We build cutting machines for steel fabricators, who now cut full plates by hand torch or send them out. They want one machine that cuts thin plate fast and thick plate as well: a CNC gantry cutter with one plasma torch and one oxy-fuel torch, 3 x 8 m class (nominal rail gauge by track length).

1. Volume: 60 machines a year.
2. The usual plate is 2.5 x 6 m, up to 1 t, crane-loaded onto the machine's own low bed. Each torch reaches at least 2.3 x 5.2 m of it. The gantry parks clear of the plate for loading.
3. Plasma cuts plate up to 20 mm, oxy-fuel up to 50 mm.
4. Cutting speed up to 7 m/min. Position within 0.5 mm over any metre.
5. The torch lift carries 3 kg of torches and hoses, follows the plate's height, and doesn't sink when power fails.
6. A torch that strikes a tipped-up part must give way and stop the machine.
7. Floor space 9 x 4.2 m on a concrete slab that isn't level. Total mass under 1.4 t.
8. Motion and controls take 220 V single phase, 2 kW at most. The plasma supply has its own 380 V three-phase feed.
9. Supplies come from an overhead festoon on the right. Oxygen is at 8 bar and propane at 0.5 bar, in 6.3 mm bore hose with EN 560 unions, G1/4 right-hand and G3/8 left-hand.
10. An emergency stop at each end of the gantry ends motion, arc and gas. Nothing restarts by itself.
11. Indoor use at 0 to 40 °C, in spatter and abrasive dust.

We cut, bend, weld, saw, turn and paint in-house; our mills take about 600 mm. Suppliers cover castings, forgings, extrusions, mouldings, gears, springs, heat treatment, and standard drives and controls.

The designer's answer:

**What moves, and how far**

The plate stays still and the gantry travels. The track must be longer than the plate, because the gantry has to get out of the crane's way. I take 7,917 mm of track, which gives 6,960 mm of travel between buffers. At the far end the console, the gantry's foremost part, stands about 0.8 m past the plate.

Two torches could ride on two cross carriages. Each is 170 wide with a 15 mm buffer, so each torch loses 185 mm where the other is parked. Of 2,660 mm travel, 2,290 would be common to both, and the second carriage needs its own drive and cable chain. I put both torches on one carriage, 113 mm apart. The common width is then 2,660 - 113 = 2,547 mm between the stops, less a little for the limit switches.

**A beam that is also the cable duct**

The beam is square tube 160 x 160 x 6 in S235, on end carriages 3,200 apart. The 21 kg cross carriage at mid-span bends it by FL³/48EI = 206 N x 3,200³ / (48 x 210,000 x 14.1 million) = 0.05 mm. A 120 tube would also be stiff enough, but its flat face would bring the two guides from 110 apart to about 70, and the torches hang well below them. The hollow inside carries power and signal cables to both ends. Oxygen and propane hoses stay in the open, clipped behind the beam, so a leak can't fill a closed tube full of wiring.

Two size 30 low profile rails, 3,024 long, carry four short blocks. They need a flat seat, and a welded tube is bowed and twisted. Our mills take 600 mm, so I don't machine the beam. Ground strips 30 x 4 are bedded in 2 mm of levelling epoxy against one straightedge, then tapped through into the wall.

**Keeping 3.2 m of gantry square**

The moving mass is about 380 kg: beam 137, end carriages 2 x 68, electrics 45, plasma source 38, cross carriage 21. At 0.5 m/s² it needs 190 N plus rolling drag.

Driving the wheels by friction is simplest. A wheel carries about 930 N on average, so at a friction of 0.15 two driven wheels give 280 N. That is a thin margin in dust, and every slip is lost position. I use racks.

Driving one side only leaves the far end to the guide rollers. They are 602 apart and the rails 3,170, so 0.1 mm of play becomes 0.5 mm at the far rail, the whole tolerance. Both ends are therefore driven, and each homes on its own switch, which squares the gantry.

Each side has a 4.5 N m stepper on a 5:1 reducer and a pinion of module 2 with 20 teeth. At half the holding torque, 2.25 x 5 x 0.9 / 0.020 = 506 N a side. At 8 m/min the pinion turns 64 rpm and the motor 318.

The rack sits below the rail head on the outer side, so the rail stands between its teeth and the cut. Dust still settles in the open teeth, so a round nylon brush of 24 on either side of the pinion sweeps them to the root. The drive stands on a swing plate whose pivot lies on the rack's pitch line, so the driving force has no arm about it. Only the separating force opens the mesh. At 1,000 N peak that is 364 N at 100 mm from the pivot, or about 210 N at the spring, 172 mm out. The spring gives 340 N.

Only the left rail guides: four track rollers grip its head, two of them on each side. The right wheels are plain, so the gauge may change by a millimetre or so with temperature. Wheels are 42CrMo4, 100 in diameter, each on two sealed 6204 bearings and a fixed 20 mm axle. With 1.5 kN on the worst wheel the axle bends under 1,500 x 62 x 92 / 154 = 56 N m, about 71 MPa. Scrapers run 0.8 mm above the rail.

Its weight holds the gantry down with 3.7 kN, and a snagged crane load could still tip it off. So each end carriage has two keepers of folded 8 mm plate, screwed to its inner side, whose feet reach 6 mm under the rail head with 1 mm of play. A foot bears 57 from the middle of its upright, where two 9 mm screw holes leave 82 of the 100 width, so a keeper yields at 235 x 82 x 8² / 6 / 57 = 3,610 N. Whether the grout under the track holds as much is to be tested. At one end two keepers and half the weight hold 9.1 kN, but a crane that lifts 1 t pulls 9.8. They must be thicker; the pull of the buyer's crane decides by how much.

**A track for a floor that isn't level**

Rail lengths are 265 or 200 whole tooth pitches, so the racks continue across the joints. Bearers and posts are grouted to the slab, which takes up its coarse error. Shim packs of 0 to 4 mm then level each support, and a push screw in each clamp moves the rail up to 5 mm either way. Square tube bearers carry the first 6.2 m; posts carry the last rail length, where the gantry mostly parks. The posts are 743 apart, and a 1.5 kN wheel bends the rail between them by about 0.04 mm.

The bed is 40 x 80 x 3 tube with its top at 190. Half of a 1 t plate on the middle cross member gives 107 MPa, against 235 at yield. What the shock of a crane's landing adds is to be worked out.

**Across and up**

The cross drive is a 3 N m stepper, 5:1, with a pinion of 15 mm pitch radius: 1.5 x 5 x 0.9 / 0.015 = 450 N for 21 kg. Slots in its plate set the mesh, and two brushes hang from it to sweep this rack too.

For the lift, a rack or belt would need a brake. A Tr12 x 2 screw has a lead angle near 3 degrees, below the friction angle, so it locks itself. A 0.2 N m gear motor at 30% screw efficiency gives 2π x 0.2 / 0.002 x 0.3 = 188 N. I estimate 7 kg on the ram with its torches; even 3 kg more makes only 100 N. Travel is 110 mm. The ram is a hardened 25 mm shaft in a ball bush, under a boot.

The plasma torch sits in an insulating sleeve in a clamp. Three springs of 7.7 N each press the clamp into a cone, and three sensors in series report when it lifts or tips. The same signal finds the plate. The flame torch has 65 mm of clamped height and 75 mm by handwheel, so it stands well clear during plasma cuts and reaches 25 mm below the plasma nozzle when needed.

**Making 60 a year**

End carriages, console and cabinet are laser-cut plate and sheet, welded; at this number, patterns for castings aren't justified and changes stay easy. Axle holes are reamed after welding. Lifter plates and torch blocks are milled 6061. The lifter's back, seat, bearing plate and motor plate are aligned on a test bar, reamed together for dowels and kept as a numbered set. Motors, reducers, guides, chain, torches, valves, source and controls are bought.

**Building and servicing it**

Track first: bearers, posts, rails and racks, then level, align and clamp. The bed follows. The beam is bolted to the carriages from below, set square and dowelled. Once they stand on the rails, the keepers are screwed on from the inside. Guides, cross carriage, torches, chain, console, cabinet and source come next, then cables and covers. Two plugs in the console deck and the rear hood give access to the roller nuts.

Festoon lines come down a mast at the right. A cable chain on the beam feeds the carriage, and hanging loops give slack for the lift.

**Check against the brief**

- Class and reach: met. Gauge is 3,170 and track 7,917; both torches cover about 2.5 x 5.8 m of the plate, and the gantry parks clear.
- Plate load: met for a full plate at rest, spread over the bed. The plate overhangs the bed by 65 mm at each side and 80 mm at each end. The bed is an open frame without slats, so smaller plates and cut parts need loose bars. Exchangeable slats level with its top must carry both; their pitch and load are to be worked out.
- Thickness: heights met for a plate that lies directly on the bed. Over 50 mm plate the flame nozzle can stand 8 mm off with the plasma nozzle 33 mm clear. Cutting 20 and 50 mm is to be tested.
- Speed: met, 8 m/min. Position: to be tested.
- Lift: load and holding met, 180 N rated, self-locking. Following the plate is met for plasma only, up to a slope of 1 in 3.5 (33 mm/s at 7 m/min), since the height controller works from arc voltage; missed for the flame torch, whose height the operator sets. A capacitive height sensor at its nozzle must steer the lift during flame cuts; how it is held by the hot nozzle and feeds the height controller is to be worked out.
- Collision: the plasma torch lifts 10 mm or tips, and signals; its release force is to be tested. Missed for the flame torch, which has no breakaway and no sensor. Its holder must get a sprung breakaway with a stop sensor; the added load on the ram is to be checked.
- Floor space: met for the machine, about 8.1 x 3.7 m with the festoon leads; a place for the extraction's fan and filter is still to be found. Grout and shims take up the uneven slab. Mass: about 1,200 kg estimated, to be checked again with slats and ducts.
- Supply: met. The two supplies deliver 750 W and draw 850 at most.
- Gases: met, with the unions asked for and valves rated at 10 bar.
- Emergency stop: met for arc, gas and restart. One button is on the console, one behind the beam at the right. Either drops the contactor for drives, arc and gas; restarting takes reset, then start. For motion it isn't shown: the gantry coasts once its power is cut, and how far must be worked out.
- Dust and heat: covered in part by scrapers, boot, rack brushes, sealed bearings and filtered cabinet air. Foam mats lie behind the console's 26 vent slots, which would otherwise let abrasive dust in to the controller. The racks still lie open; life is to be tested. How warm the fanless console gets behind its mats at 40 °C, and the cabinet with its one fan, is to be checked.

I accept one weak spot: the lifter's four matched plates can't be replaced singly. Two more stay open. The steppers have no encoders, so a lost step goes unseen until the next homing and can cost the 0.5 mm; the long and cross motors must get encoders that stop the machine. The two horizontal axes have no brakes, and must get them if they coast too far.

One I don't accept. There is no fume extraction, and the workshop may have none: the bed must get suction ducts to a fan with a filter, without whose draught no torch starts. Their airflow is to be worked out, and their mass with the slats' must stay within the 200 kg left.

The model that follows doesn't have the slats, the thicker keepers, the encoders, the flame torch's height sensor and breakaway, or the extraction yet. I won't release it without them.

design.py (build123d, millimetres) builds the pieces and their assembly, and ends with product, the parts list, where each made piece names the folder of its shop programs. Its other words: bodies: what moves as one, the first standing still; joins: how the copies of a body hold; joints: a tree, each at 0 in the pose drawn; stops: copies that meet at the end of a range; loops: pins that close a linkage; couples: gears, screws, belts and cables; followers: pushed along until they touch; springs: their two ends; cables: drawn only; order: each copy with the way it comes from, and how far; show: about six seconds of the product at work; stands: false if it is held, hung or bolted down; mounted: what a wall, door or bench holds; slings: cloth or cord fast to two bodies; yearly: how many are made in a year; spec: the ratings, loads, sizes and flows of such a product; drives: what moves each axis; tools: tool points with their payload; tolerances: datums, sizes and fits that matter, by piece. Part 1 of 6:

FILE: design.py
"""Gantry plasma and flame cutter, 3 x 8 m class: x along the beam, y along the tracks, y = 0 on the beam's face."""

import functools
from math import acos, atan2, cos, degrees, hypot, pi, radians, sin, tan

from build123d import *


PX, NX, PY, NY, PZ, NZ = (1, 0, 0), (-1, 0, 0), (0, 1, 0), (0, -1, 0), (0, 0, 1), (0, 0, -1)
SIDES = (-1, 1)
PITCH = {2: 0.4, 3: 0.5, 4: 0.7, 5: 0.8, 6: 1.0, 8: 1.25, 10: 1.5, 12: 1.75}
CLEAR = {3: 3.4, 4: 4.5, 5: 5.5, 6: 6.6, 8: 9.0, 10: 11.0, 12: 13.5}
PRESSURE_ANGLE = 20
BACKLASH = 0.15
EDGE_BREAK = 0.3  # on the cut edges of large pieces that a hand meets, taken off with a belt file before coating

# Tracks. u runs outward from a rail's middle.
RAIL_X = 1585
Y_MODULE, Y_TEETH = 2, 20
FULL = dict(teeth=265, length=265 * pi * Y_MODULE, holes=[280 * (k - 2.5) for k in range(6)])  # a length of rail with its rack
SHORT = dict(teeth=200, length=200 * pi * Y_MODULE, holes=[250 * (k - 2) for k in range(5)])
LENGTHS, TRACK_START = (SHORT, FULL, FULL, FULL, FULL), -3110
RAIL_ENDS = [TRACK_START + sum(rail["length"] for rail in LENGTHS[:k]) for k in range(len(LENGTHS) + 1)]
TRACK_END = RAIL_ENDS[-1]
RAIL_GAP = 0.4
RAIL_H, RAIL_FOOT, RAIL_FOOT_T, RAIL_WEB, RAIL_HEAD, RAIL_HEAD_T = 76, 76, 10, 12, 40, 22
BEARER, BEARER_WALL, BEARER_L = 180, 5, 3105
POST, POST_WALL = 60, 5
PAD_L, PAD_W, PAD_T = 160, 70, 12
SHIM_T, SHIM_SLOT = 2, 12  # each pad's pack is made up from 0 to 4 thick to level the rail
RAIL_Z = BEARER + PAD_T + SHIM_T
RAIL_TOP = RAIL_Z + RAIL_H
STATION_FROM_END = 90
CLAMP_U, CLAMP_NOSE, CLAMP_TAIL, CLAMP_W, CLAMP_H, CLAMP_HEEL, CLAMP_RELIEF = 55, 27, 22, 40, 18, 12, 1
PUSH_AT, PUSH_L, PUSH_THREAD = (13, 7), 45, 14  # the push screws move the rail up to 5 either way, to line and gauge
LONG_RACK, LONG_RACK_Z = 20, 33  # square bar, and its underside above the rail's foot
FISH_HOLES, FISH_Z, FISH_H, FISH_T = (25, 60), 26, 28, 8
STOP_T, STOP_W, STOP_H, STOP_BUFFER_Z = 20, 50, 163, 136
DOG_HOLES, DOG_T, DOG_BLOCK, DOG_SPACER, DOG_L, DOG_TOP = (35, 65), 12, (40, 50), 78, 445, 86
FLAG_T, FLAG_L, FLAG_Z = 15, 194, (44, 74)  # the right end homes on it as the left one does on its dog
BIG_BUFFER, SMALL_BUFFER = (30, 20, 8, 12), (15, 15, 4, 10)  # diameter, height, stud, its length

# Bed
BED_X, BED_W, BED_H, BED_WALL, BED_TOP = 1165, 40, 80, 3, 190
BED_CROSS_Y = (-3000, 600, 2800)
BED_LEG_Y = (-2940, -1900, -440, 1420, 2800)
BED_LEG_X = (-600, 0)
BED_PROP, BED_PROP_H, BED_PROP_Y = 50, 180, -470
LUG, LUG_T, LUG_Y, LUG_Z, RETURN_X, TAG_T, TAG_L = 40, 8, -2860, 140, 1000, 2, 30  # earth and work return

# End carriages
LEG_X, LEG_W, LEG_T = 1600, 170, 8
LEG_IN = LEG_W - 2 * LEG_T
LEG_FRONT, LEG_BACK, LEG_BOTTOM, DECK_Z, LEG_TOP, LEG_SLOPE = -343, 573, 280, 500, 658, 60
LEG_KNEE = LEG_BACK - (LEG_TOP - DECK_Z) / tan(radians(LEG_SLOPE))
U_MID = LEG_X - RAIL_X
U_IN, U_OUT = U_MID - LEG_IN / 2, U_MID + LEG_IN / 2
COVER_T = 2
COVER_HOLES = [(x, z) for x in (-69, 69) for z in (10, 171)]
SCRAPER_HOLES, SCRAPER_T, SCRAPER_GAP = [(-25, 12), (25, 12)], 8, 0.8
SADDLE_L, SADDLE_T = 160, 10
FOOT_HOLES = [(x, y) for x in (-52, 52) for y in (35, 125)]
FOOT_PIN, FOOT_PIN_L, FOOT_PINS = 10, 20, [(s * 60, 80) for s in SIDES]  # reamed through saddle, foot and beam with the gantry set square
HOOD_START, HOOD_HOLE_X, HOOD_BAR_Y, HOOD_BAR_S = 162, 60, 200, 140
DUCT_HOLE, LEAD_HOLE = 40, 12
WHEEL_D, WHEEL_W, WHEEL_Y, AXLE_D, AXLE_THREAD = 100, 44, (-265, 485), 20, 18
AXLE_Z = RAIL_TOP + WHEEL_D / 2
B6204, B6000 = (20, 28.6, 47, 14), (10, 15.1, 26, 8)  # bore, inner ring's outside, outside, width
CLIP_GROOVE = (49.5, 1.85)  # DIN 472 47 x 1.75
WHEEL_BORE = B6204[2] - 0.01  # 47 M7: the outer rings turn under load, between shoulder and circlip
SPACER_D, SPACER_BORE, SPACER_PLAY = 25, 21, 0.4
FLOOR_T, FLOOR_Y = 10, (165, 432)
ROLLER_D, ROLLER_H, ROLLER_Y, ROLLER_DROP, ROLLER_HOLE, ROLLER_THROW = 32, 14, (-190, 412), 26, 15, 0.6
ROLLER_STUD_L, ROLLER_ACCESS = 29, 32  # key and socket reach the front rollers through the deck, the rear ones under the hood
HOME_SENSOR_L, HOME_GAP = 45, 2
ROLLER_U = (RAIL_HEAD + ROLLER_D) / 2
Y_RATIO = 5
Y_PINION_R = Y_MODULE * Y_TEETH / 2
DRIVE_U, DRIVE_Y = RAIL_WEB / 2 + LONG_RACK - Y_MODULE + Y_PINION_R, 300
SWING_PIVOT = (DRIVE_U - Y_PINION_R, 200)  # on the rack's pitch line, so that the driving force has no arm about it
SWING_T, SWING_KEEPER, SWING_SPRING_Y, SWING_LUG = 12, (-20, 372), 372, 52
SWING_Z = LEG_BOTTOM + FLOOR_T
SWING_LIFT, SWING_SINK = 1.55, 0.11  # degrees out of the rack, and into it until both flanks bear
MESH_SCREW_GAP, MESH_HOLE_Y = 3, SWING_SPRING_Y - 0.6  # the screw's washer stands off, so the pinion follows the rack both ways
BUSH_D, BUSH_BORE, BUSH_PLAY, BUSH_FLANGE, BUSH_FLANGE_T = 14, 8.5, 0.05, 28, 3
NEMA34 = dict(side=86, pitch=69.6, pilot=73, screw=6, flange=9, motor=80, shaft=14, reducer=95, out=16, out_l=40, centre=(5, 12.5))
NEMA23 = dict(side=57, pitch=47.1, pilot=38.1, screw=4, flange=5, motor=112, shaft=8, reducer=55, out=12, out_l=30, centre=(4, 10))
B6805, HOUSING_T, HOUSING_D, HOUSING_SPIGOT, HOUSING_NOSE, HOUSING_BORE = (25, 28.8, 37, 7), 8, 112, 6, (43, 40.5), 33  # the pinion's own bearing, just over its teeth
Y_JOURNAL_Z, END_RECESS, END_WASHER_T = 25.5, (21, 9), 2
Y_PINION = dict(module=Y_MODULE, teeth=Y_TEETH, face=22, hub=[(28, Y_JOURNAL_Z), (B6805[0], 72)], bore=16, key=5, key_l=28)  # the hub's steps are (diameter, top)
Y_PINION_Z = RAIL_Z + LONG_RACK_Z - 1
HUB_SCREW_Z, SHAFT_FLAT, SHAFT_COLLAR = 10, 0.5, 4
SWITCH_HOLES, SWITCH_T, LEVER_L = [(28, -7.5), (58, 7.5)], 25, 38
RAIL_KEEPER, RAIL_KEEPER_Y, RAIL_KEEPER_SCREW = (100, 8), (-100, 350), (30, 20)  # length and thickness; the front ones never reach the home flag
RAIL_KEEPER_GAP, RAIL_KEEPER_TIP = 1, -14  # below the rail's head, and where the foot ends, 2 short of the rack's screws
RAIL_KEEPER_LEVEL = RAIL_TOP - RAIL_HEAD_T - RAIL_KEEPER_GAP - LEG_BOTTOM
RAIL_KEEPER_PATH = [(RAIL_KEEPER_LEVEL, U_IN - LEG_T - RAIL_KEEPER_TIP), (RAIL_KEEPER_LEVEL, 0), (60, 0)]
RAIL_KEEPER_HOLES = [(y + s * RAIL_KEEPER_SCREW[0], LEG_BOTTOM + RAIL_KEEPER_SCREW[1]) for y in RAIL_KEEPER_Y for s in SIDES]
BRUSH_D, BRUSH_L, BRUSH_STUD, BRUSH_GAP = 14, 18, 7, 0.5  # the bristles are 24 across and reach into the teeth; they are drawn only up to them
Y_BRUSH, Y_BRUSH_H = (Y_PINION_R - Y_MODULE - BRUSH_GAP - BRUSH_D / 2, 31), SWING_Z - HOUSING_T - Y_PINION_Z - 2
Y_SWITCH_Y, Y_SWITCH_Z, Y_SWITCH_LEAD_Z = (56, 174), 320, 440

# Beam
BEAM, BEAM_WALL, BEAM_R, BEAM_L, BEAM_Z = 160, 6, 12, 3370, 750
BEAM_TOP, BEAM_BOTTOM = BEAM_Z + BEAM / 2, BEAM_Z - BEAM / 2
BEAM_FOOT_T, CHEEK_H, CHEEK_T, CAP_T = BEAM_BOTTOM - LEG_TOP, 53, 4, 4
GUIDE_L, GUIDE_W, GUIDE_H, GUIDE_SINK, GUIDE_Z = 3024, 28, 23, 9, (695, 805)
GUIDE_PAD, GUIDE_BED = (30, 4), 2  # ground strips, set flat and in one plane on a bed of levelling epoxy, since no mill here takes 3 m
GUIDE_SEAT = GUIDE_PAD[1] + GUIDE_BED
GUIDE_HOLES = [80 * (k - 18.5) for k in range(38)]
BLOCK_L, BLOCK_W, BLOCK_H, BLOCK_HOLES, BLOCK_X = 69.5, 60, 42, (-20, 20), 55
X_MODULE, X_TEETH, CROSS_RACK_TEETH, CROSS_RACK_W, CROSS_RACK_H, CROSS_RACK_Y = 1.5, 20, 600, 20, 15, 12
CROSS_RACK_HOLES, CROSS_RACK_HOLE_Y = [250 * (k - 5.5) for k in range(12)], 8
X_TRAVEL = 1330  # to each side of the middle
X_STOP_Y, X_STOP_L, X_STOP_W, X_STOP_H, X_STOP_HOLES, X_BUFFER_Z = 60, 24, 40, 29, (-12, 12), 23
X_SWITCH_X, X_SWITCH_Z, X_LEVER_LEAN, X_SWITCH_LEAD_X, X_SWITCH_LEAD_Z = 1441, 768, 55, 1470, 732
ARM, ARM_WALL, ARM_L, ARM_TOP, ARM_HOLES = 40, 5, 280, 720, (50, 230)
CABINET_ARM_X, SOURCE_ARM_X = 260, 180
BOND_AT = (-1360, 695)  # the beam's earth screw
CHAIN_FEED_X, CHAIN_FEED_D, SOURCE_FEED_X, SOURCE_FEED_Z, FEED_Z = -60, 50, 700, 735, 770
GAS_HOSE_D, GAS_TAIL_D, GAS_BORE = 13, 7, 4.5  # ISO 3821 hose of 6.3 bore
HOSE_CLIP, HOSE_CLIP_X, HOSE_CLIP_Z, HOSE_PITCH = (16, 44, 15), (1500, 780, 420, 60), 791, 22  # the gas hoses run in the open, behind the beam
STATION, STATION_AT, STATION_HOLES = (68, 68, 53), (1440, 730), [(-25, -25), (25, 25)]  # emergency stop at the right end
DIVIDER, DIVIDER_AT, DIVIDER_HOLES = (70, 50, 30), (580, 730), [(-41, 0), (41, 0)]
MAST_X, MAST, MAST_WALL, MAST_TOP, MAST_ARM_Z, MAST_ARM, MAST_ARM_WALL, MAST_ARM_L = 1580, 60, 5, 1612, 1568, 25, 2, 150
MAST_FOOT, MAST_FOOT_HOLES = (200, 130, 12), [(x, y) for x in (-80, 80) for y in (-45, 45)]

# Cable chain: each link's heading from the fixed end on
CHAIN_PITCH, CHAIN_H, CHAIN_W, CHAIN_Y, CHAIN_START, CHAIN_BEND = 54, 50, 60, 122, -259, 56
CHAIN_HEADINGS = [180] * 15 + [165, 118, 66, 17] + [9, 9, 8, 8, 7, 7, 6, 6, 5, 5, 4, 4, 3, 2]
CHAIN_LUG_HOLES = (92, 112)
CHAIN_PIVOTS = [(CHAIN_START, BEAM_TOP + CHAIN_H / 2 + 0.5)]
for heading in CHAIN_HEADINGS:
    CHAIN_PIVOTS.append((CHAIN_PIVOTS[-1][0] + CHAIN_PITCH * cos(radians(heading)), CHAIN_PIVOTS[-1][1] + CHAIN_PITCH * sin(radians(heading))))


def chain_bends(rolled):
    """The angle at each pivot, when the bend has rolled on by so many links."""
    headings = [180] + CHAIN_HEADINGS[rolled:] + [0] * rolled
    return [a - b for a, b in zip(headings, headings[1:])]


# Cross carriage. Its x sizes count from its middle, its y sizes from the guides' seats.
CARRIAGE_X, CARRIAGE_Y = -162, -GUIDE_SEAT
CHAIN_LANE = CHAIN_Y - CARRIAGE_Y
PLATE_W, PLATE_T, PLATE_Z = 170, 12, (650, 990)
PLATE_BACK, PLATE_FACE = -BLOCK_H, -BLOCK_H - PLATE_T
SHELF_Z, SHELF_T, SHELF_BACK, SHELF_HOLES = 850, 12, 92, (-74, -56, 56, 74)
X_RATIO = 5
X_PINION_R = X_MODULE * X_TEETH / 2
X_DRIVE_Y = CROSS_RACK_Y + CROSS_RACK_W - X_MODULE + X_PINION_R - CARRIAGE_Y
X_PLATE, X_PLATE_HOLES = (116, 70, 8), [(x, y) for x in (-46, 46) for y in (-22, 22)]
X_PINION = dict(module=X_MODULE, teeth=X_TEETH, face=16, hub=[(25, 34)], bore=12, key=4, key_l=20)
X_PINION_SCREW_Z = 25
X_PINION_Z = BEAM_TOP + 2
X_BRUSHES, X_BRUSH_H = [(s * 25, X_MODULE + BRUSH_GAP + BRUSH_D / 2 - X_PINION_R) for s in SIDES], SHELF_Z + SHELF_T - X_PINION_Z
BRACKET_T, BRACKET_TOP, BRACKET_BACK, BRACKET_HOLES = 3, 1035, 162, [(x, 978) for x in (-66, 0, 66)]
VALVE_X, VALVE_Y, VALVE_H = [39 * (k - 1.5) for k in range(4)], -12, 27
VALVE_HOLES, COIL_H = [(-13, 11), (13, -11)], 36
JUNCTION, JUNCTION_AT, JUNCTION_HOLES = (34, 68, 28), (67, 124), (-22, 22)
MANIFOLD, MANIFOLD_HOLES, GALLERY_Z, GALLERY_L, GAS_INLET_X = (160, 32, 30), [(-42, -10), (42, -10)], 14, 66, 39
UNION_L, TIE_HOLE = 46, (-78, 893)  # the unions, and the hole where the torch hoses are tied back
SPARK_BOX, SPARK_BOX_AT, SPARK_BOX_HOLES = (45, 70, 30), (70.5, 936), (-25, 25)
OILER_AT, OILER_HOLES, OILER_OUTLETS, OIL_WAYS = (-72, 750), (-3, 13), (-15, 5), [(-77, 732), (-77, 768)]

# Lifter
LIFT_W, LIFT_D, LIFT_Z, LIFT_COVER_T, LIFT_BACK_T = 92, 86, (650, 1010), 1.5, 8
LIFT_IN = LIFT_W - 2 * LIFT_COVER_T
LIFT_BACK, LIFT_FRONT = PLATE_FACE - LIFT_BACK_T, PLATE_FACE - LIFT_D + 2
LIFT_HOLES = [(x, z) for x in (-35, 35) for z in (715, 915)]
LIFT_RANGE = (-72, 38)  # between the hard stops; at the lower switch the plasma nozzle is 5 under the bed's top
SEAT, HEAD_PLATE, MOTOR_PLATE, LIFT_CAP = (650, 45), (892, 12), (950, 10), (1000, 10)  # underside and thickness
LIFT_EDGE_HOLE_X, LIFT_COVER_HOLE_Y, LIFT_LEAD_X = 36, -110, 22
LIFT_PIN, LIFT_PIN_L, LIFT_PIN_X, LIFT_PIN_DEPTH = 4, 12, (-24, 8), 7.5  # two dowels keep each plate that has a bore in line; they are reamed through back and plate together
SCREW_AT, ROD_AT, RAM_AT = (-22, -85), (22, -85), (0, -115)
SCREW_LEAD, SCREW_Z, ROD_D, RAM_D = 2, (sum(SEAT) - 12, 938), 12, 25
RAM_BUSH, ROD_BUSH, RAM_LIP = (40, 59), (21, 57), (27, 3)  # linear ball bushes LM25UU and LM12LUU, and the lip that the first stands on
NUT_BLOCK_Z, NUT_BLOCK_H, NUT_BLOCK_BACK = SEAT[0] + RAM_LIP[1] + RAM_BUSH[1] - LIFT_RANGE[0], 70, -71
NUT_D, SCREW_WAY, LIFT_MOTOR_WAY, RAM_THREAD, COUPLING_BORE = 18, 22, 37, 17, 8
BUSH_PRESS = 0.04  # sintered bushes are sold s7 for H7 seats
SCREW_SEAT = B6000[2] - 0.01  # 26 M7, a light press for the 6000 bearing
KEEPER_HOLES = [(SCREW_AT[0] + s * 12.4, SCREW_AT[1] + s * 12.4) for s in SIDES]  # their washers hold the outer ring down
NUT_HOLES = [(-14, 0), (14, 0)]
RAM_BOTTOM, RAM_SPIGOT, RAM_SPIGOT_L, RAM_FLAT, RAM_SCREW_Z, RAM_SCREW_X = 476, 16, 55, 7.5, 515, 7
RAM_L = NUT_BLOCK_Z + RAM_SPIGOT_L - RAM_BOTTOM
LIFT_MOTOR_HOLES = [(14 * cos(radians(a)), 14 * sin(radians(a))) for a in (45, 135, 225, 315)]
COUPLING, COUPLING_Z, COUPLING_SCREWS = (20, 30), 922, (8, 23)
MICRO_X, MICRO_T, MICRO_HOLES, MICRO_HINGE, MICRO_LEAN = 12, 6.4, (-4.75, 4.75), (-8.6, 7.6), 12.5
MICRO_PRESSED, MICRO_TRIP, MICRO_OVERTRAVEL = 14.35, 5.5, 5  # a switch trips as the striker's crest is 5.5 past its middle, and 5 before the hard stop
STRIKER_FLAT, STRIKER_W, STRIKER_T, STRIKER_RAMP, STRIKER_HOLES = 20, 14, 8, (4, 30), [(-7, -7), (-7, 7)]  # the ramp's height and angle
STRIKER_X = MICRO_X - MICRO_PRESSED

# Torch holders
TORCH_Y, PLASMA_X, FLAME_X = -190, -62, 51
TORCH_BLOCK = (-22, 32), (-150, -94), (470, 526)
RING_D, RING_BORE, RING_T, RING_HOLES = 100, 44, 18, [(-14, -140), (0, -140)]
RING_Z = TORCH_BLOCK[2][0] - RING_T
STUD_R, STUD_ANGLES, STUD_L, STUD_SPRING, TORCH_FLOAT = 41, (90, 210, 330), 50, 28, 10
STUD_WAY, STUD_POCKET, STUD_WEB = 8.5, 12, 3  # the studs only carry the springs, and leave the clamp free to tip 10 degrees
CONE = 3  # a 45 degree cone centres the clamp again as it falls back
SENSOR_ANGLES, SENSOR_L, SENSOR_GAP = (50, 170, 290), 24, 0.5
CLAMP_FLANGE, CLAMP_FLANGE_T, CLAMP_HUB, CLAMP_HEIGHT, CLAMP_BORE, CLAMP_SCREW, CLAMP_SEAT, CLAMP_SLIT = 100, 8, 56, 60, 35, (-22.5, 46), 7, 2
TORCH_D, PLASMA_TIP, PLASMA_CAP, PLASMA_TOP = 28, 252, 340, 545
BAR_X, BAR_T, BAR_Z, BAR_SCREW_Z = (9, 31), 25, (396, 508), (478, 496)
HOLDER_DROP, HOLDER_SCREW_Y, HOLDER_SCREW_Z, HOLDER_SCREW_SEAT, BAR_SLOT = 65, -166, (470, 499), 20, 6.2  # the holder slides down its bar for flame cuts
NUT_PLATE = (16, 8, 9)  # width, thickness, and length beyond each screw
HOLDER = (BAR_X[1], 90), (-212, TORCH_BLOCK[1][0]), (453, 514)
HAND_MODULE, HAND_TEETH, HAND_FACE, HAND_Z, TORCH_RACK_R = 1, 17, 10, 484, 15
HAND_R = HAND_MODULE * HAND_TEETH / 2
HAND_X, HAND_FLOOR = FLAME_X + TORCH_RACK_R + HAND_R, TORCH_Y + 6
HAND_WALL, WAVE_WASHER_T, THRUST_T = HOLDER[1][1] - HAND_FLOOR, 0.5, 1
HAND_JOURNAL, HAND_THREAD, HAND_STUB = HAND_WALL - 3, 17, 40
KNOB_D, KNOB_T, KNOB_HUB, KNOB_L, KNOB_Y = 36, 14, 18, 24, -214
FLAME_TIP, FLAME_NUT_TOP, FLAME_RANGE = 367, 423, (-75, 0)
PILOT_X, ELECTRODE_X, PILOT_ARM_T, PILOT_EARTH_AT = 130, 102, 10, (79, -178)
PILOT_ARM_Z = HOLDER[2][0] - PILOT_ARM_T

# Console, from the middle of its lower rear edge
CONSOLE_W, CONSOLE_T, CONSOLE_D, CONSOLE_FLOOR_T, FRAME_T = 300, 1.5, 335, 6, 5
CONSOLE = Pos(-LEG_X, -135, 730)
LEDGE_H, LEDGE_L, LEDGE_SLOPE, FACE_L, FACE_LEAN = 50, 142, 20, 350, 13
FACE_FOOT = (LEDGE_L * cos(radians(LEDGE_SLOPE)) - CONSOLE_D, LEDGE_H + LEDGE_L * sin(radians(LEDGE_SLOPE)))
FACE_HEAD = (FACE_FOOT[0] + FACE_L * sin(radians(FACE_LEAN)), FACE_FOOT[1] + FACE_L * cos(radians(FACE_LEAN)))
CONSOLE_H = FACE_HEAD[1]
CONSOLE_PATH = [(0, CONSOLE_H), FACE_HEAD, FACE_FOOT, (-CONSOLE_D, LEDGE_H), (-CONSOLE_D, 0)]
CONSOLE_HOLES = [(x, z) for x in (-139, 139) for z in (24, 220, 416)]
COLUMN_D, COLUMN_WALL, COLUMN_Y, FLANGE, FLANGE_T = 76, 4, -285, 120, 6
FLANGE_HOLES = [(x, y) for x in (-48, 48) for y in (-48, 48)]
CONTROLLER, CONTROLLER_BODY, CONTROLLER_S = (256, 320, 8), (220, 284, 45), 178
CONTROLLER_HOLES = [(x, y) for x in (-119, 119) for y in (-135, 135)]
TOGGLE_X, TOGGLE_S = [45 * (k - 2) for k in range(5)], 85
THC, THC_Y, THC_HOLES = (200, 108, 52), -60, [(x, y) for x in (-80, 80) for y in (-15, 35)]
GLAND_AT, STOP_BUTTON_AT, RESET_AT = (-28, 410), (-250, 45), (-170, 60)
VENT_MAT = (-94, -22), (154, 368), 5  # behind the vent slots of each side
MUSHROOM = [(14.5, 0), (14.5, 10), (9, 10), (9, 18), (20, 18), (20, 24, 2), (12, 30, 10), (0, 31)]

# Cabinet, from the middle of its lower front edge
CABINET_X, CABINET_W, CABINET_D, CABINET_H, CABINET_T, CABINET_GAP = -1040, 720, 250, 450, 1.5, 10
CABINET = Pos(CABINET_X, BEAM + CABINET_GAP, ARM_TOP)
CABINET_PATH = [(CABINET_D, CABINET_H), (0, CABINET_H), (0, 0), (CABINET_D, 0)]
CABINET_FEED_X = (-100, 100, 0)
CABINET_FEEDS = [CABINET_X + x for x in CABINET_FEED_X]
CABINET_HOLES = [(x, z) for x in (-348, 0, 348) for z in (12, 438)]
PANEL, PANEL_Z, BOSS_H, DEVICE_FOOT = (680, 340, 4), 256, 12, 2.5
PANEL_HOLES = [(x, y) for x in (-328, 328) for y in (-158, 158)]
DRIVER_AT, DRIVER_HOLES = [(x, 80) for x in (-280, -210, -140)], (-71.5, 71.5)
SUPPLY_48 = dict(at=(40, 90), size=(225, 124, 41), holes=[(x, y) for x in (-75, 75) for y in (-25, 25)])
SUPPLY_24 = dict(at=(240, 105), size=(129, 97, 30), holes=[(-39, 0), (39, 0)])
DUCT_Y, DUCT_L, DUCT_HOLES = -25, 620, (-280, 0, 280)
DIN_AT, DIN_L, DIN_HOLES = (-160, -108), 320, (-150, 150)
FILTER_AT, FILTER_HOLES = (60, -108), (-48, 48)
BOARD_AT, BOARD, BOARD_STANDOFF = (225, -105), (140, 90, 1.6), 8
BOARD_HOLES = [(x, y) for x in (-65, 65) for y in (-40, 40)]
BOARD_SUPPLY_AT, BOARD_EDGE_X, BOARD_ROWS = (-42, 38), 63, [17 * (1.5 - k) for k in range(4)]
FAN_AT, FAN, FAN_T = (160, 330), 120, 25
FAN_HOLES = [(x, y) for x in (-52.5, 52.5) for y in (-52.5, 52.5)]
FAN_SLOTS = ((0, 110), (12, 108), (24, 100), (36, 84), (48, 56))  # distance from the middle, length
OUTLET_AT, GUARD, GUARD_T, MAT = (-220, 330), 126, 10, (112, 7)  # the fan blows in through one mat, and the air leaves by the other
GASKET_T, GASKET_GAP, FRAME_W = 3, 2, 18  # the cover squeezes the foam by a third
EARTH_AT, COVER_EARTH_AT, EARTH_WASHER_T, EARTH_NUT_H, EARTH_TAG = (-300, 110), (280, 70), 0.7, 5.2, (0.8, 22)  # the paint is masked off under the toothed washers
MAIN_SWITCH_AT, MAIN_SWITCH_HOLES = (160, 150), [(x, y) for x in (-18, 18) for y in (-18, 18)]
ANCHOR, ANCHOR_Y, ANCHOR_HOLE_Z = (40, 32, 4), 45, 22

# Plasma source, from the middle of its base
SOURCE_X, SOURCE_W, SOURCE_H, SOURCE_FRONT = 1105, 250, 370, -240
SOURCE = Pos(SOURCE_X, BEAM + ARM_L / 2, ARM_TOP)

MESH_SPRING = dict(wire=2.5, outer=14, active_coils=9, free_length=52, fitted_length=U_OUT - SWING_LUG)  # 340 N; the teeth push back with 210 at the peak force
TORCH_SPRING = dict(wire=0.8, outer=11, active_coils=8, free_length=44, fitted_length=STUD_SPRING)  # 7.7 N each
BEND_R = 2
HOOD_PATH = [(HOOD_START, LEG_TOP), (LEG_KNEE, LEG_TOP), (LEG_BACK - 2 * cos(radians(LEG_SLOPE)), DECK_Z + 2 * sin(radians(LEG_SLOPE)))]
BRACKET_PATH = [(BRACKET_BACK, BRACKET_TOP), (PLATE_BACK, BRACKET_TOP), (PLATE_BACK, 966)]
LIFT_COVER_PATH = [(0, LIFT_W / 2), (-LIFT_D, LIFT_W / 2), (-LIFT_D, -LIFT_W / 2), (0, -LIFT_W / 2)]


# ---------------------------------------------------------------- features

def at(x=0, y=0, z=0, up=PZ, right=None):
    """A place whose z axis points along up, and whose x axis along right."""
    return Location(Plane((x, y, z), right or (PY if abs(up[0]) > 0.9 else PX), up))


def polar(r, angle):
    return r * cos(radians(angle)), r * sin(radians(angle))


def around(size):
    return -size / 2, size / 2


def shifted(origin, points):
    return [(origin[0] + x, origin[1] + y) for x, y in points]


def block(x, y, z, mode=Mode.ADD):
    """A box between two x, two y and two z."""
    with Locations((min(x), min(y), min(z))):
        Box(abs(x[1] - x[0]), abs(y[1] - y[0]), abs(z[1] - z[0]), align=Align.MIN, mode=mode)


def rod(d, starts, way, length, mode=Mode.ADD):
    with Locations(*[at(*start, up=way) for start in starts]):
        Cylinder(d / 2, length, align=(Align.CENTER, Align.CENTER, Align.MIN), mode=mode)


def holes(d, starts, way, depth):
    rod(d, starts, way, depth, Mode.SUBTRACT)


def through(d, points, thickness):
    """Holes through a plate that lies on z = 0."""
    holes(d, [(x, y, 0) for x, y in points], PZ, thickness)


def drilled(d, starts, way, depth):
    """Blind holes that end in the drill's point."""
    holes(d, starts, way, depth)
    with Locations(*[at(*(Vector(start) + Vector(way) * depth), up=way) for start in starts]):
        Cone(d / 2, 0, 0.3 * d, align=(Align.CENTER, Align.CENTER, Align.MIN), mode=Mode.SUBTRACT)


def tapped(m, starts, way, depth):
    """Blind threads; the core hole goes two pitches deeper."""
    holes(m, starts, way, depth)
    drilled(round(m - PITCH[m] + 0.01, 1), starts, way, depth + 2 * PITCH[m])


def countersunk(m, starts, way, depth):
    """Holes for ISO 10642 screws."""
    holes(CLEAR[m], starts, way, depth)
    with Locations(*[at(*start, up=way) for start in starts]):
        Cone(1.12 * m, 0, 1.12 * m, align=(Align.CENTER, Align.CENTER, Align.MIN), mode=Mode.SUBTRACT)


def break_edges(piece):
    """Chamfers the edges of a plate's two faces, or of a tube's two ends."""
    ends = piece.faces().filter_by(Axis.Z).sort_by(Axis.Z)
    chamfer(ends[0].edges() + ends[-1].edges(), EDGE_BREAK)


def break_folded_edges(piece):
    """Chamfers the cut edges of folded sheet: its two sides, and its two ends, which are its smallest flat faces."""
    sides = piece.faces().filter_by(Axis.X)
    ends = (piece.faces().filter_by(GeomType.PLANE) - sides).sort_by(SortBy.AREA)[:2]
    corners_across = [edge for edge in ends.edges() if edge in sides.edges()]
    chamfer((sides + ends).edges() - corners_across, EDGE_BREAK)


def outline(points, radius=0, plane=Plane.XY):
    """A polygon; a point's third number rounds that corner."""
    with BuildSketch() as sketch:
        with BuildLine():
            Polyline(*[p[:2] for p in points], close=True)
        make_face()
        for x, y, *r in points:
            if r := r[0] if r else radius:
                fillet(sketch.vertices().sort_by_distance((x, y, 0))[0], r)
    return plane * sketch.sketch


def panel(x, y, radius=0, z=0):
    """A rectangle between two x and two y."""
    return outline([(x[0], y[0]), (x[1], y[0]), (x[1], y[1]), (x[0], y[1])], radius, Plane.XY.offset(z))


def slots(points, length, width, angle=0):
    with BuildSketch() as sketch:
        with Locations(*points):
            SlotOverall(length, width, rotation=angle)
    return sketch.sketch


def hexagon(flats, z=0):
    with BuildSketch(Plane.XY.offset(z)) as sketch:
        RegularPolygon(flats / 2, 6, major_radius=False)
    return sketch.sketch


def turned(profile):
    """Revolves a half section of (radius, z) points."""
    revolve(outline(profile, plane=Plane.XZ), Axis.Z)


def turns(path):
    """By how many degrees a path turns left at each corner."""
    ways = [degrees(atan2(b[1] - a[1], b[0] - a[0])) for a, b in zip(path, path[1:])]
    return ways, [(b - a + 180) % 360 - 180 for a, b in zip(ways, ways[1:])]


def far_face(path, t, r):
    """The other face of a sheet that lies to the left of path, with the radii of its bends."""
    ways, bends = turns(path)
    steps = [(t, ways[0] + 90, 0), *((t / cos(radians(b / 2)), w + 90 + b / 2, r if b > 0 else r + t) for w, b in zip(ways, bends)), (t, ways[-1] + 90, 0)]
    return [(p[0] + polar(s, a)[0], p[1] + polar(s, a)[1], radius) for p, (s, a, radius) in zip(path, steps)]


def bent(path, t, r, width):
    """Sheet folded along a (y, z) path, about x = 0."""
    radii = [0, *(r + t if b > 0 else r for b in turns(path)[1]), 0]
    section = outline([(*p, radius) for p, radius in zip(path, radii)] + far_face(path, t, r)[::-1], plane=Plane.YZ)
    extrude(section, amount=width / 2, both=True)


def gear_outline(module, teeth, z=0):
    """Involute teeth, the first on +x."""
    pitch_r = module * teeth / 2
    base, tip, root = pitch_r * cos(radians(PRESSURE_ANGLE)), pitch_r + module, pitch_r - 1.25 * module
    involute = lambda r: tan(acos(base / r)) - acos(base / r)
    half = lambda r: degrees((pi * module / 2 - BACKLASH) / (2 * pitch_r) + involute(pitch_r) - involute(r))
    with BuildSketch(Plane.XY.offset(z)) as sketch:
        with BuildLine():
            for a in (360 * k / teeth for k in range(teeth)):
                for s in SIDES:
                    Line(polar(root, a + s * half(base)), polar(base, a + s * half(base)))
                    ThreePointArc(*[polar(r, a + s * half(r)) for r in (base, pitch_r, tip)])
                ThreePointArc(*[polar(tip, a + s * half(tip)) for s in (-1, 0, 1)])
                ThreePointArc(*[polar(root, a + b) for b in (half(base), 180 / teeth, 360 / teeth - half(base))])
        make_face()
    return sketch.sketch


def rack_points(module, teeth, pitch_line):
    """The toothed edge of a rack about x = 0, from the middle of a gap to the middle of a gap."""
    p, lean = pi * module, tan(radians(PRESSURE_ANGLE))
    flank = [(p / 4 + 1.25 * module * lean, pitch_line - 1.25 * module), (p / 4 - module * lean, pitch_line + module)]
    tooth = [(-x, y) for x, y in flank] + flank[::-1]
    end = (teeth * p - RAIL_GAP) / 2
    return [(-end, flank[0][1]), *((p * (k - (teeth - 1) / 2) + x, y) for k in range(teeth) for x, y in tooth), (end, flank[0][1])]


def rack_outline(module, teeth, width):
    points = rack_points(module, teeth, width - module)
    return outline([(points[0][0], 0), (points[-1][0], 0), *points[::-1]])


def box_tube(w, h, wall, length, r=None, broken=False):
    """Hollow section along z from 0."""
    r = r or 2 * wall
    with BuildPart() as tube:
        with BuildSketch():
            RectangleRounded(w, h, r)
            RectangleRounded(w - 2 * wall, h - 2 * wall, r - wall, mode=Mode.SUBTRACT)
        extrude(amount=length)
        if broken:
            break_edges(tube)
    return tube.part


def sleeve(d, bore, length):
    with BuildPart() as tube:
        rod(d, [(0, 0, 0)], PZ, length)
        holes(bore, [(0, 0, 0)], PZ, length)
    return tube.part


def flat(x, y, t, radius=0, drill=(), broken=False):
    """A rectangular plate on z = 0; drill lists (diameter, points)."""
    with BuildPart() as plate:
        extrude(panel(x, y, radius), amount=t)
        if broken:
            break_edges(plate)
        for d, points in drill:
            through(d, points, t)
    return plate.part


# ---------------------------------------------------------------- standard parts

@functools.cache
def cap_screw(m, length):
    head, key = {2: (3.8, 1.5), 3: (5.5, 2.5), 4: (7, 3), 5: (8.5, 4), 6: (10, 5), 8: (13, 6), 10: (16, 8)}[m]
    with BuildPart() as screw:
        turned([(0, -length), (0.4 * m, -length), (m / 2, 0.1 * m - length), (m / 2, 0), (head / 2, 0), (head / 2, 0.9 * m), (head / 2 - 0.1 * m, m), (0, m)])
        extrude(hexagon(key, m), amount=-0.55 * m, mode=Mode.SUBTRACT)
    return screw.part


@functools.cache
def button_screw(m, length):
    head, high, key = {3: (5.7, 1.65, 2), 4: (7.6, 2.2, 2.5), 5: (9.5, 2.75, 3), 6: (10.5, 3.3, 4), 8: (14, 4.4, 5)}[m]
    with BuildPart() as screw:
        with BuildSketch(Plane.XZ):
            with BuildLine():
                Polyline((0.21 * head, high), (0, high), (0, -length), (0.4 * m, -length), (m / 2, 0.1 * m - length), (m / 2, 0), (head / 2, 0), (head / 2, 0.15 * high))
                ThreePointArc((head / 2, 0.15 * high), (0.38 * head, 0.66 * high), (0.21 * head, high))
            make_face()
        revolve(axis=Axis.Z)
        extrude(hexagon(key, high), amount=-0.6 * high, mode=Mode.SUBTRACT)
    return screw.part


@functools.cache
def sunk_screw(m, length):
    with BuildPart() as screw:
        turned([(0, -length), (0.4 * m, -length), (m / 2, 0.1 * m - length), (m / 2, -0.62 * m), (1.12 * m, 0), (0, 0)])
        extrude(hexagon(0.6 * m), amount=-0.44 * m, mode=Mode.SUBTRACT)
    return screw.part


@functools.cache
def set_screw(m, length):
    with BuildPart() as screw:
        turned([(0, -length), (0.4 * m, -length), (m / 2, 0.1 * m - length), (m / 2, 0), (0, 0)])
        extrude(hexagon(m / 2), amount=-min(m / 2, length / 2), mode=Mode.SUBTRACT)
    return screw.part


def make_stud(m, length):
    with BuildPart() as stud:
        turned([(0, -length), (0.4 * m, -length), (m / 2, 0.1 * m - length), (m / 2, 0), (0, 0)])
    return stud.part


def make_dome_nut():
    with BuildPart() as nut:  # DIN 1587 M6
        extrude(hexagon(10), amount=4.8)
        turned([(0, 4.8), (4.75, 4.8), (4.75, 12, 4.5), (0, 12)])
        holes(6, [(0, 0, 0)], PZ, 7.2)
    return nut.part


def hex_nut(m, flats, height, collar=0):
    with BuildPart() as nut:
        extrude(hexagon(flats), amount=height)
        if collar:
            rod(0.9 * flats, [(0, 0, height)], PZ, collar)
        holes(m, [(0, 0, 0)], PZ, height + collar)
    return nut.part


def ring_of(bearing, outer):
    bore, race, d, width = bearing
    return sleeve(d, race + 0.2, width) if outer else sleeve(race, bore, width)


def make_buffer(size):
    d, height, stud, length = size
    with BuildPart() as buffer:
        rod(d, [(0, 0, 0)], PZ, height)
        fillet(buffer.edges().sort_by(Axis.Z)[-1], d / 10)
        rod(stud, [(0, 0, 0)], NZ, length)
    return buffer.part


def make_key(pinion):
    with BuildPart() as key:  # DIN 6885 A, lying along z, its floor on x = 0
        extrude(Plane.YZ * slots([(0, 0)], pinion["key_l"], pinion["key"], 90), amount=pinion["key"])
    return key.part


def make_pin(d, length):
    with BuildPart() as pin:  # ISO 2338
        rod(d, [(0, 0, 0)], PZ, length)
        chamfer(pin.edges().filter_by(GeomType.CIRCLE), d / 10)
    return pin.part


def make_sensor(d, length):
    with BuildPart() as sensor:  # threaded barrel, IEC 60947-5-2
        rod(d, [(0, 0, 0)], PZ, length)
    return sensor.part


def make_switch_body():
    with BuildPart() as body:  # the lever's axis is z, the mounting face z = 0
        extrude(panel((12, 70), (-14, 14), 3), amount=SWITCH_T)
        through(CLEAR[4], SWITCH_HOLES, SWITCH_T)
        block((34, 52), (-10, 10), (SWITCH_T - 0.6, SWITCH_T), Mode.SUBTRACT)
    return body.part


def make_switch_head():
    with BuildPart() as head:
        extrude(panel((-12, 12), (-12, 12), 2), amount=SWITCH_T)
        rod(7, [(0, 0, SWITCH_T)], PZ, 9)
        rod(17, [(70, 0, SWITCH_T / 2)], PX, 14)  # its cable gland
    return head.part


def make_switch_lever():
    with BuildPart() as lever:  # it points along +x
        extrude(Pos(0, 0, SWITCH_T + 0.1) * slots([(LEVER_L / 2, 0)], LEVER_L + 12, 12), amount=6.9)
        rod(18, [(LEVER_L, 0, SWITCH_T + 7)], PZ, 8)
        holes(7.1, [(0, 0, 0)], PZ, SWITCH_T + 9)
    return lever.part


def corners(frame):
    return [(x * frame["pitch"] / 2, y * frame["pitch"] / 2) for x in SIDES for y in SIDES]


def square(frame, z):
    a, b = frame["side"] / 2, 0.44 * frame["side"]
    return outline([(a, -b), (a, b), (b, a), (-b, a), (-a, b), (-a, -b), (-b, -a), (b, -a)], plane=Plane.XY.offset(z))


def make_motor(frame):
    with BuildPart() as motor:  # NEMA flange on z = 0, the shaft points down
        extrude(square(frame, 0), amount=frame["motor"])
        rod(frame["pilot"], [(0, 0, 0)], NZ, 1.6)
        through(frame["screw"] + 0.6, corners(frame), frame["flange"])
        for x, y in corners(frame):
            room = frame["screw"] + 1
            block((x - room * x / abs(x), 2 * x), (y - room * y / abs(y), 2 * y), (frame["flange"], frame["motor"]), Mode.SUBTRACT)
        holes(frame["shaft"] + 0.1, [(0, 0, -1.6)], PZ, 12)
        holes(0.45 * frame["side"] + 0.2, [(0, 0, 10)], PZ, frame["motor"] - 24)
        rod(14, [(0, 0, frame["motor"])], PZ, 8)
    return motor.part


def make_rotor(frame):
    with BuildPart() as rotor:
        rod(frame["shaft"], [(0, 0, 10.1)], NZ, 10.1 + 2.5 * frame["shaft"])
        rod(0.45 * frame["side"], [(0, 0, 10.1)], PZ, frame["motor"] - 24.2)
        block((frame["shaft"] / 2 - SHAFT_FLAT, frame["shaft"]), around(frame["shaft"]), (-2.5 * frame["shaft"], -4), Mode.SUBTRACT)
    return rotor.part


def make_reducer(frame):
    length = frame["reducer"]
    with BuildPart() as housing:  # output flange on z = 0, the motor's NEMA face on top
        extrude(square(frame, 0), amount=14)
        rod(0.94 * frame["side"], [(0, 0, 0)], PZ, length)
        extrude(square(frame, length), amount=-16)
        rod(frame["pilot"] - 0.05, [(0, 0, 0)], NZ, 3)
        holes(frame["pilot"] + 0.05, [(0, 0, length)], NZ, 2)
        holes(frame["out"] + 0.1, [(0, 0, -3)], PZ, 13)
        holes(2.2 * frame["shaft"] + 0.1, [(0, 0, 10)], PZ, length)
        holes(frame["screw"] + 1, [(0, 0, length - HUB_SCREW_Z)], PX, frame["side"])
        holes(frame["screw"], [(x, y, 0) for x, y in corners(frame)], PZ, 12)
        holes(frame["screw"], [(x, y, length) for x, y in corners(frame)], NZ, 13)
    return housing.part


def key_height(frame, pinion):
    return 4 + pinion["key_l"] / 2 - frame["out_l"]


def make_reducer_output(frame, pinion):
    with BuildPart() as shaft:
        rod(frame["out"], [(0, 0, 10.1)], NZ, 10.1 + frame["out_l"])
        chamfer(shaft.edges().sort_by(Axis.Z)[0], 0.8)
        rod(frame["out"] + 4, [(0, 0, -SHAFT_COLLAR)], PZ, 0.8)
        tapped(frame["centre"][0], [(0, 0, -frame["out_l"])], PZ, frame["centre"][1])  # DIN 332 D
        rod(2.2 * frame["shaft"], [(0, 0, 10.1)], PZ, frame["reducer"] - 2.5 * frame["shaft"] - 15)
        add(Pos(frame["out"] / 2 - 0.6 * pinion["key"], 0, key_height(frame, pinion)) * make_key(pinion), mode=Mode.SUBTRACT)
    return shaft.part


def make_reducer_input(frame):
    with BuildPart() as hub:  # sun gear with its hub, from the motor's face down
        rod(2.2 * frame["shaft"], [(0, 0, -3)], NZ, 2.5 * frame["shaft"] + 1.8)
        holes(frame["shaft"], [(0, 0, 0)], NZ, 2.5 * frame["shaft"])
        holes(frame["screw"], [(0, 0, -HUB_SCREW_Z)], PX, 2 * frame["shaft"])
    return hub.part


# ---------------------------------------------------------------- tracks and bed

def make_bearer():
    return box_tube(BEARER, BEARER, BEARER_WALL, BEARER_L, broken=True)


def make_track_post():
    return box_tube(POST, POST, POST_WALL, BEARER)


def make_rail_pad():
    return flat(around(PAD_L), around(PAD_W), PAD_T, 3, [(10, [(s * CLAMP_U, 0) for s in SIDES])])


def make_rail_shim():
    with BuildPart() as shim:  # it slides in along the track, past the slackened clamp screws
        extrude(panel(around(PAD_L), around(PAD_W), 3), amount=SHIM_T)
        extrude(slots([(s * CLAMP_U, PAD_W / 2) for s in SIDES], PAD_W + SHIM_SLOT, SHIM_SLOT, 90), amount=SHIM_T, mode=Mode.SUBTRACT)
    return shim.part


def fish_holes(size):
    return [(-RAIL_WEB / 2, s * (size["length"] / 2 - y), FISH_Z) for s in SIDES for y in FISH_HOLES]


def make_rail(size):
    half = [(RAIL_FOOT / 2, 0), (RAIL_FOOT / 2, RAIL_FOOT_T), (RAIL_WEB / 2, RAIL_FOOT_T, 2), (RAIL_WEB / 2, RAIL_H - RAIL_HEAD_T), (RAIL_HEAD / 2, RAIL_H - RAIL_HEAD_T), (RAIL_HEAD / 2, RAIL_H, 1.5)]
    with BuildPart() as rail:
        extrude(outline(half + [(-p[0], *p[1:]) for p in half[::-1]], plane=Plane.XZ), amount=(size["length"] - RAIL_GAP) / 2, both=True)
        holes(CLEAR[6], [(-RAIL_WEB / 2, y, LONG_RACK_Z + LONG_RACK / 2) for y in size["holes"]], PX, RAIL_WEB)
        holes(8, fish_holes(size), PX, RAIL_WEB)
    return rail.part


def make_rail_clamp():
    with BuildPart() as clamp:  # it bridges from the nose, toward -x on the rail's foot, to the heel on the pad
        block((-CLAMP_NOSE, CLAMP_TAIL), around(CLAMP_W), (0, CLAMP_H))
        block((-CLAMP_NOSE, -CLAMP_HEEL), around(CLAMP_W), (0, RAIL_FOOT_T), Mode.SUBTRACT)
        block((-CLAMP_HEEL, CLAMP_HEEL), around(CLAMP_W), (0, CLAMP_RELIEF), Mode.SUBTRACT)
        through(CLEAR[10], [(0, 0)], CLAMP_H)
        holes(6, [(-CLAMP_HEEL, *PUSH_AT)], PX, PUSH_THREAD)
        drilled(CLEAR[6], [(CLAMP_TAIL, *PUSH_AT)], NX, CLAMP_TAIL + CLAMP_HEEL - PUSH_THREAD)
    return clamp.part


def track_rack(size):
    with BuildPart() as rack:
        extrude(rack_outline(Y_MODULE, size["teeth"], LONG_RACK), amount=LONG_RACK, dir=PZ)
        tapped(6, [(x, 0, LONG_RACK / 2) for x in size["holes"]], PY, 9.5)
    return rack.part


def make_long_rack():
    return track_rack(FULL)


def make_short_rack():
    return track_rack(SHORT)


def make_fishplate():
    return flat(around(2 * FISH_HOLES[1] + 30), around(FISH_H), FISH_T, 3, [(CLEAR[8], [(s * x, 0) for s in SIDES for x in FISH_HOLES])])


def make_end_stop():
    low, high, reach = FISH_Z - FISH_H / 2, FISH_Z + FISH_H / 2, FISH_HOLES[1] + 15
    with BuildPart() as stop:  # x counts from the rail's end, y from its foot
        extrude(outline([(-reach, low), (STOP_W, low), (STOP_W, STOP_H), (2, STOP_H), (2, high, 10), (-reach, high)], 3), amount=STOP_T, dir=PZ)
        through(CLEAR[8], [(-x, FISH_Z) for x in FISH_HOLES], STOP_T)
        through(8, [(STOP_W / 2, y) for y in DOG_HOLES], STOP_T)
        tapped(8, [(2, STOP_BUFFER_Z, STOP_T / 2)], PX, 15)
    return stop.part


def make_dog():
    with BuildPart() as dog:  # its ramp lifts a limit switch's roller
        extrude(outline([(-DOG_L, DOG_TOP - 30), (-60, DOG_TOP - 30), (0, 20), (STOP_W, 20), (STOP_W, DOG_TOP), (10 - DOG_L, DOG_TOP), (-DOG_L, DOG_TOP - 10)], 3), amount=DOG_T, dir=PZ)
        through(CLEAR[8], [(STOP_W / 2, y) for y in DOG_HOLES], DOG_T)
    return dog.part


def make_home_flag():
    low, high = FLAG_Z
    with BuildPart() as flag:
        extrude(outline([(-FLAG_L, low), (0, low), (8, 20), (STOP_W, 20), (STOP_W, DOG_TOP), (8, DOG_TOP), (0, high), (-FLAG_L, high, 1)], 3), amount=FLAG_T, dir=PZ)
        through(CLEAR[8], [(STOP_W / 2, y) for y in DOG_HOLES], FLAG_T)
    return flag.part


def make_dog_spacer():
    middle = sum(DOG_HOLES) / 2
    return flat(around(DOG_BLOCK[0]), around(DOG_BLOCK[1]), DOG_SPACER, drill=[(CLEAR[8], [(0, z - middle) for z in DOG_HOLES])])


def make_bed_side():
    return box_tube(BED_W, BED_H, BED_WALL, BED_CROSS_Y[2] - BED_CROSS_Y[0] + BED_W, broken=True)


def make_bed_cross_member():
    return box_tube(BED_W, BED_H, BED_WALL, 2 * BED_X - BED_W, broken=True)


def make_bed_spine():
    return box_tube(BED_W, BED_H, BED_WALL, BED_CROSS_Y[1] - BED_CROSS_Y[0] - BED_W, broken=True)


def make_bed_leg():
    return box_tube(BED_W, BED_W, BED_WALL, BED_TOP - BED_H)


def make_bed_prop():
    return box_tube(BED_PROP, BED_PROP, BED_WALL, BED_PROP_H)


def make_earth_lug():
    return flat(around(LUG), around(LUG), LUG_T, drill=[(8, [(0, 0)])])


def make_ring_terminal():
    with BuildPart() as tag:  # its barrel points along +x
        extrude(slots([(5, 0)], 26, 16), amount=TAG_T)
        rod(9, [(12, 0, 4.6)], PX, TAG_L - 12)
        through(8.4, [(0, 0)], TAG_T)
    return tag.part


# ---------------------------------------------------------------- end carriages

def side_plate(drill=()):
    with BuildPart() as plate:  # x along the track, y upward
        extrude(outline([(LEG_FRONT, LEG_BOTTOM), (LEG_BACK, LEG_BOTTOM), (LEG_BACK, DECK_Z), (LEG_KNEE, LEG_TOP, 10), (0, LEG_TOP), (0, DECK_Z), (LEG_FRONT, DECK_Z)]), amount=LEG_T, dir=PZ)
        break_edges(plate)
        for d, points in [(AXLE_D, [(y, AXLE_Z) for y in WHEEL_Y]), *drill]:
            through(d, points, LEG_T)
    return plate.part


def make_inner_plate():
    return side_plate([(8, RAIL_KEEPER_HOLES)])


def make_outer_plate():
    return side_plate([(CLEAR[8], [(MESH_HOLE_Y, SWING_Z + SWING_T / 2)])])


def make_switch_plate():
    return side_plate([(8, RAIL_KEEPER_HOLES), (4, [(y - b, Y_SWITCH_Z + a) for y in Y_SWITCH_Y for a, b in SWITCH_HOLES]), (LEAD_HOLE, [(y, Y_SWITCH_LEAD_Z) for y in Y_SWITCH_Y])])


def make_deck():
    return flat(around(LEG_IN), (LEG_FRONT, LEG_T), LEG_T)


def access_holes():
    return [(U_MID - u, y) for u, y in roller_holes(ROLLER_Y[0])]


def make_console_deck():
    return flat(around(LEG_IN), (LEG_FRONT, LEG_T), LEG_T, drill=[(DUCT_HOLE, [(0, COLUMN_Y)]), (ROLLER_ACCESS, access_holes())])


def make_riser():
    return flat(around(LEG_IN), (0, LEG_TOP - SADDLE_T - DECK_Z), LEG_T)

def make_saddle():
    return flat(around(LEG_IN), (0, SADDLE_L), SADDLE_T, drill=[(CLEAR[10], FOOT_HOLES), (FOOT_PIN, FOOT_PINS), (DUCT_HOLE, [(0, BEAM / 2)])])


def make_bulkhead():
    with BuildPart() as plate:  # its outer face is on top
        extrude(panel(around(LEG_IN), (0, DECK_Z - LEG_T - LEG_BOTTOM)), amount=LEG_T)
        extrude(panel((-55, 55), (70, 195), 10), amount=LEG_T, mode=Mode.SUBTRACT)  # hand hole; the track buffer lands below it
        through(5, COVER_HOLES, LEG_T)
        countersunk(5, [(x, y, LEG_T) for x, y in SCRAPER_HOLES], NZ, LEG_T)
    return plate.part


def make_end_cover():
    return flat(around(LEG_W), (0, DECK_Z - LEG_BOTTOM), COVER_T, 2, [(CLEAR[5], COVER_HOLES)])


def make_scraper():
    return flat((-45, 45), (RAIL_TOP + SCRAPER_GAP - LEG_BOTTOM, 22), SCRAPER_T, 1, [(5, SCRAPER_HOLES)])


def make_rail_keeper():
    width, t = RAIL_KEEPER
    with BuildPart() as keeper:  # it lies on the side plate with z = 0; its foot reaches under the rail's head
        bent(RAIL_KEEPER_PATH, t, t, width)
        through(CLEAR[8], [(s * RAIL_KEEPER_SCREW[0], RAIL_KEEPER_SCREW[1]) for s in SIDES], t)
    return keeper.part


def roller_holes(y):
    return [(s * ROLLER_U, y + ROLLER_THROW) for s in SIDES]


def make_roller_bar():
    return flat((U_IN, U_OUT), (ROLLER_Y[0] - 22, ROLLER_Y[0] + 22), FLOOR_T, drill=[(ROLLER_HOLE, roller_holes(ROLLER_Y[0]))])


def make_drive_floor():
    notch = [(U_OUT, 250), (-4, 250, 8), (-4, 394, 8), (U_OUT, 394)]
    with BuildPart() as floor:
        extrude(outline([(U_IN, FLOOR_Y[0]), (U_OUT, FLOOR_Y[0]), *notch, (U_OUT, FLOOR_Y[1]), (U_IN, FLOOR_Y[1])]), amount=FLOOR_T, dir=PZ)
        through(8, [SWING_PIVOT, SWING_KEEPER], FLOOR_T)
        through(ROLLER_HOLE, roller_holes(ROLLER_Y[1]), FLOOR_T)
    return floor.part


def make_hood_bar():
    return flat(around(LEG_IN), (-15, 15), LEG_T, drill=[(5, [(s * HOOD_HOLE_X, 0) for s in SIDES])])


HOOD_SEATS = [at(0, HOOD_BAR_Y, LEG_TOP), at(0, LEG_KNEE, LEG_TOP) * Rot(-LEG_SLOPE, 0, 0) * Pos(0, HOOD_BAR_S, 0)]


def make_hood():
    with BuildPart() as hood:
        bent(HOOD_PATH, COVER_T, BEND_R, LEG_W)
        break_folded_edges(hood)
        with Locations(*[seat * Pos(s * HOOD_HOLE_X, 0, 0) for seat in HOOD_SEATS for s in SIDES]):
            Cylinder(CLEAR[5] / 2, 3 * COVER_T, mode=Mode.SUBTRACT)
    return hood.part
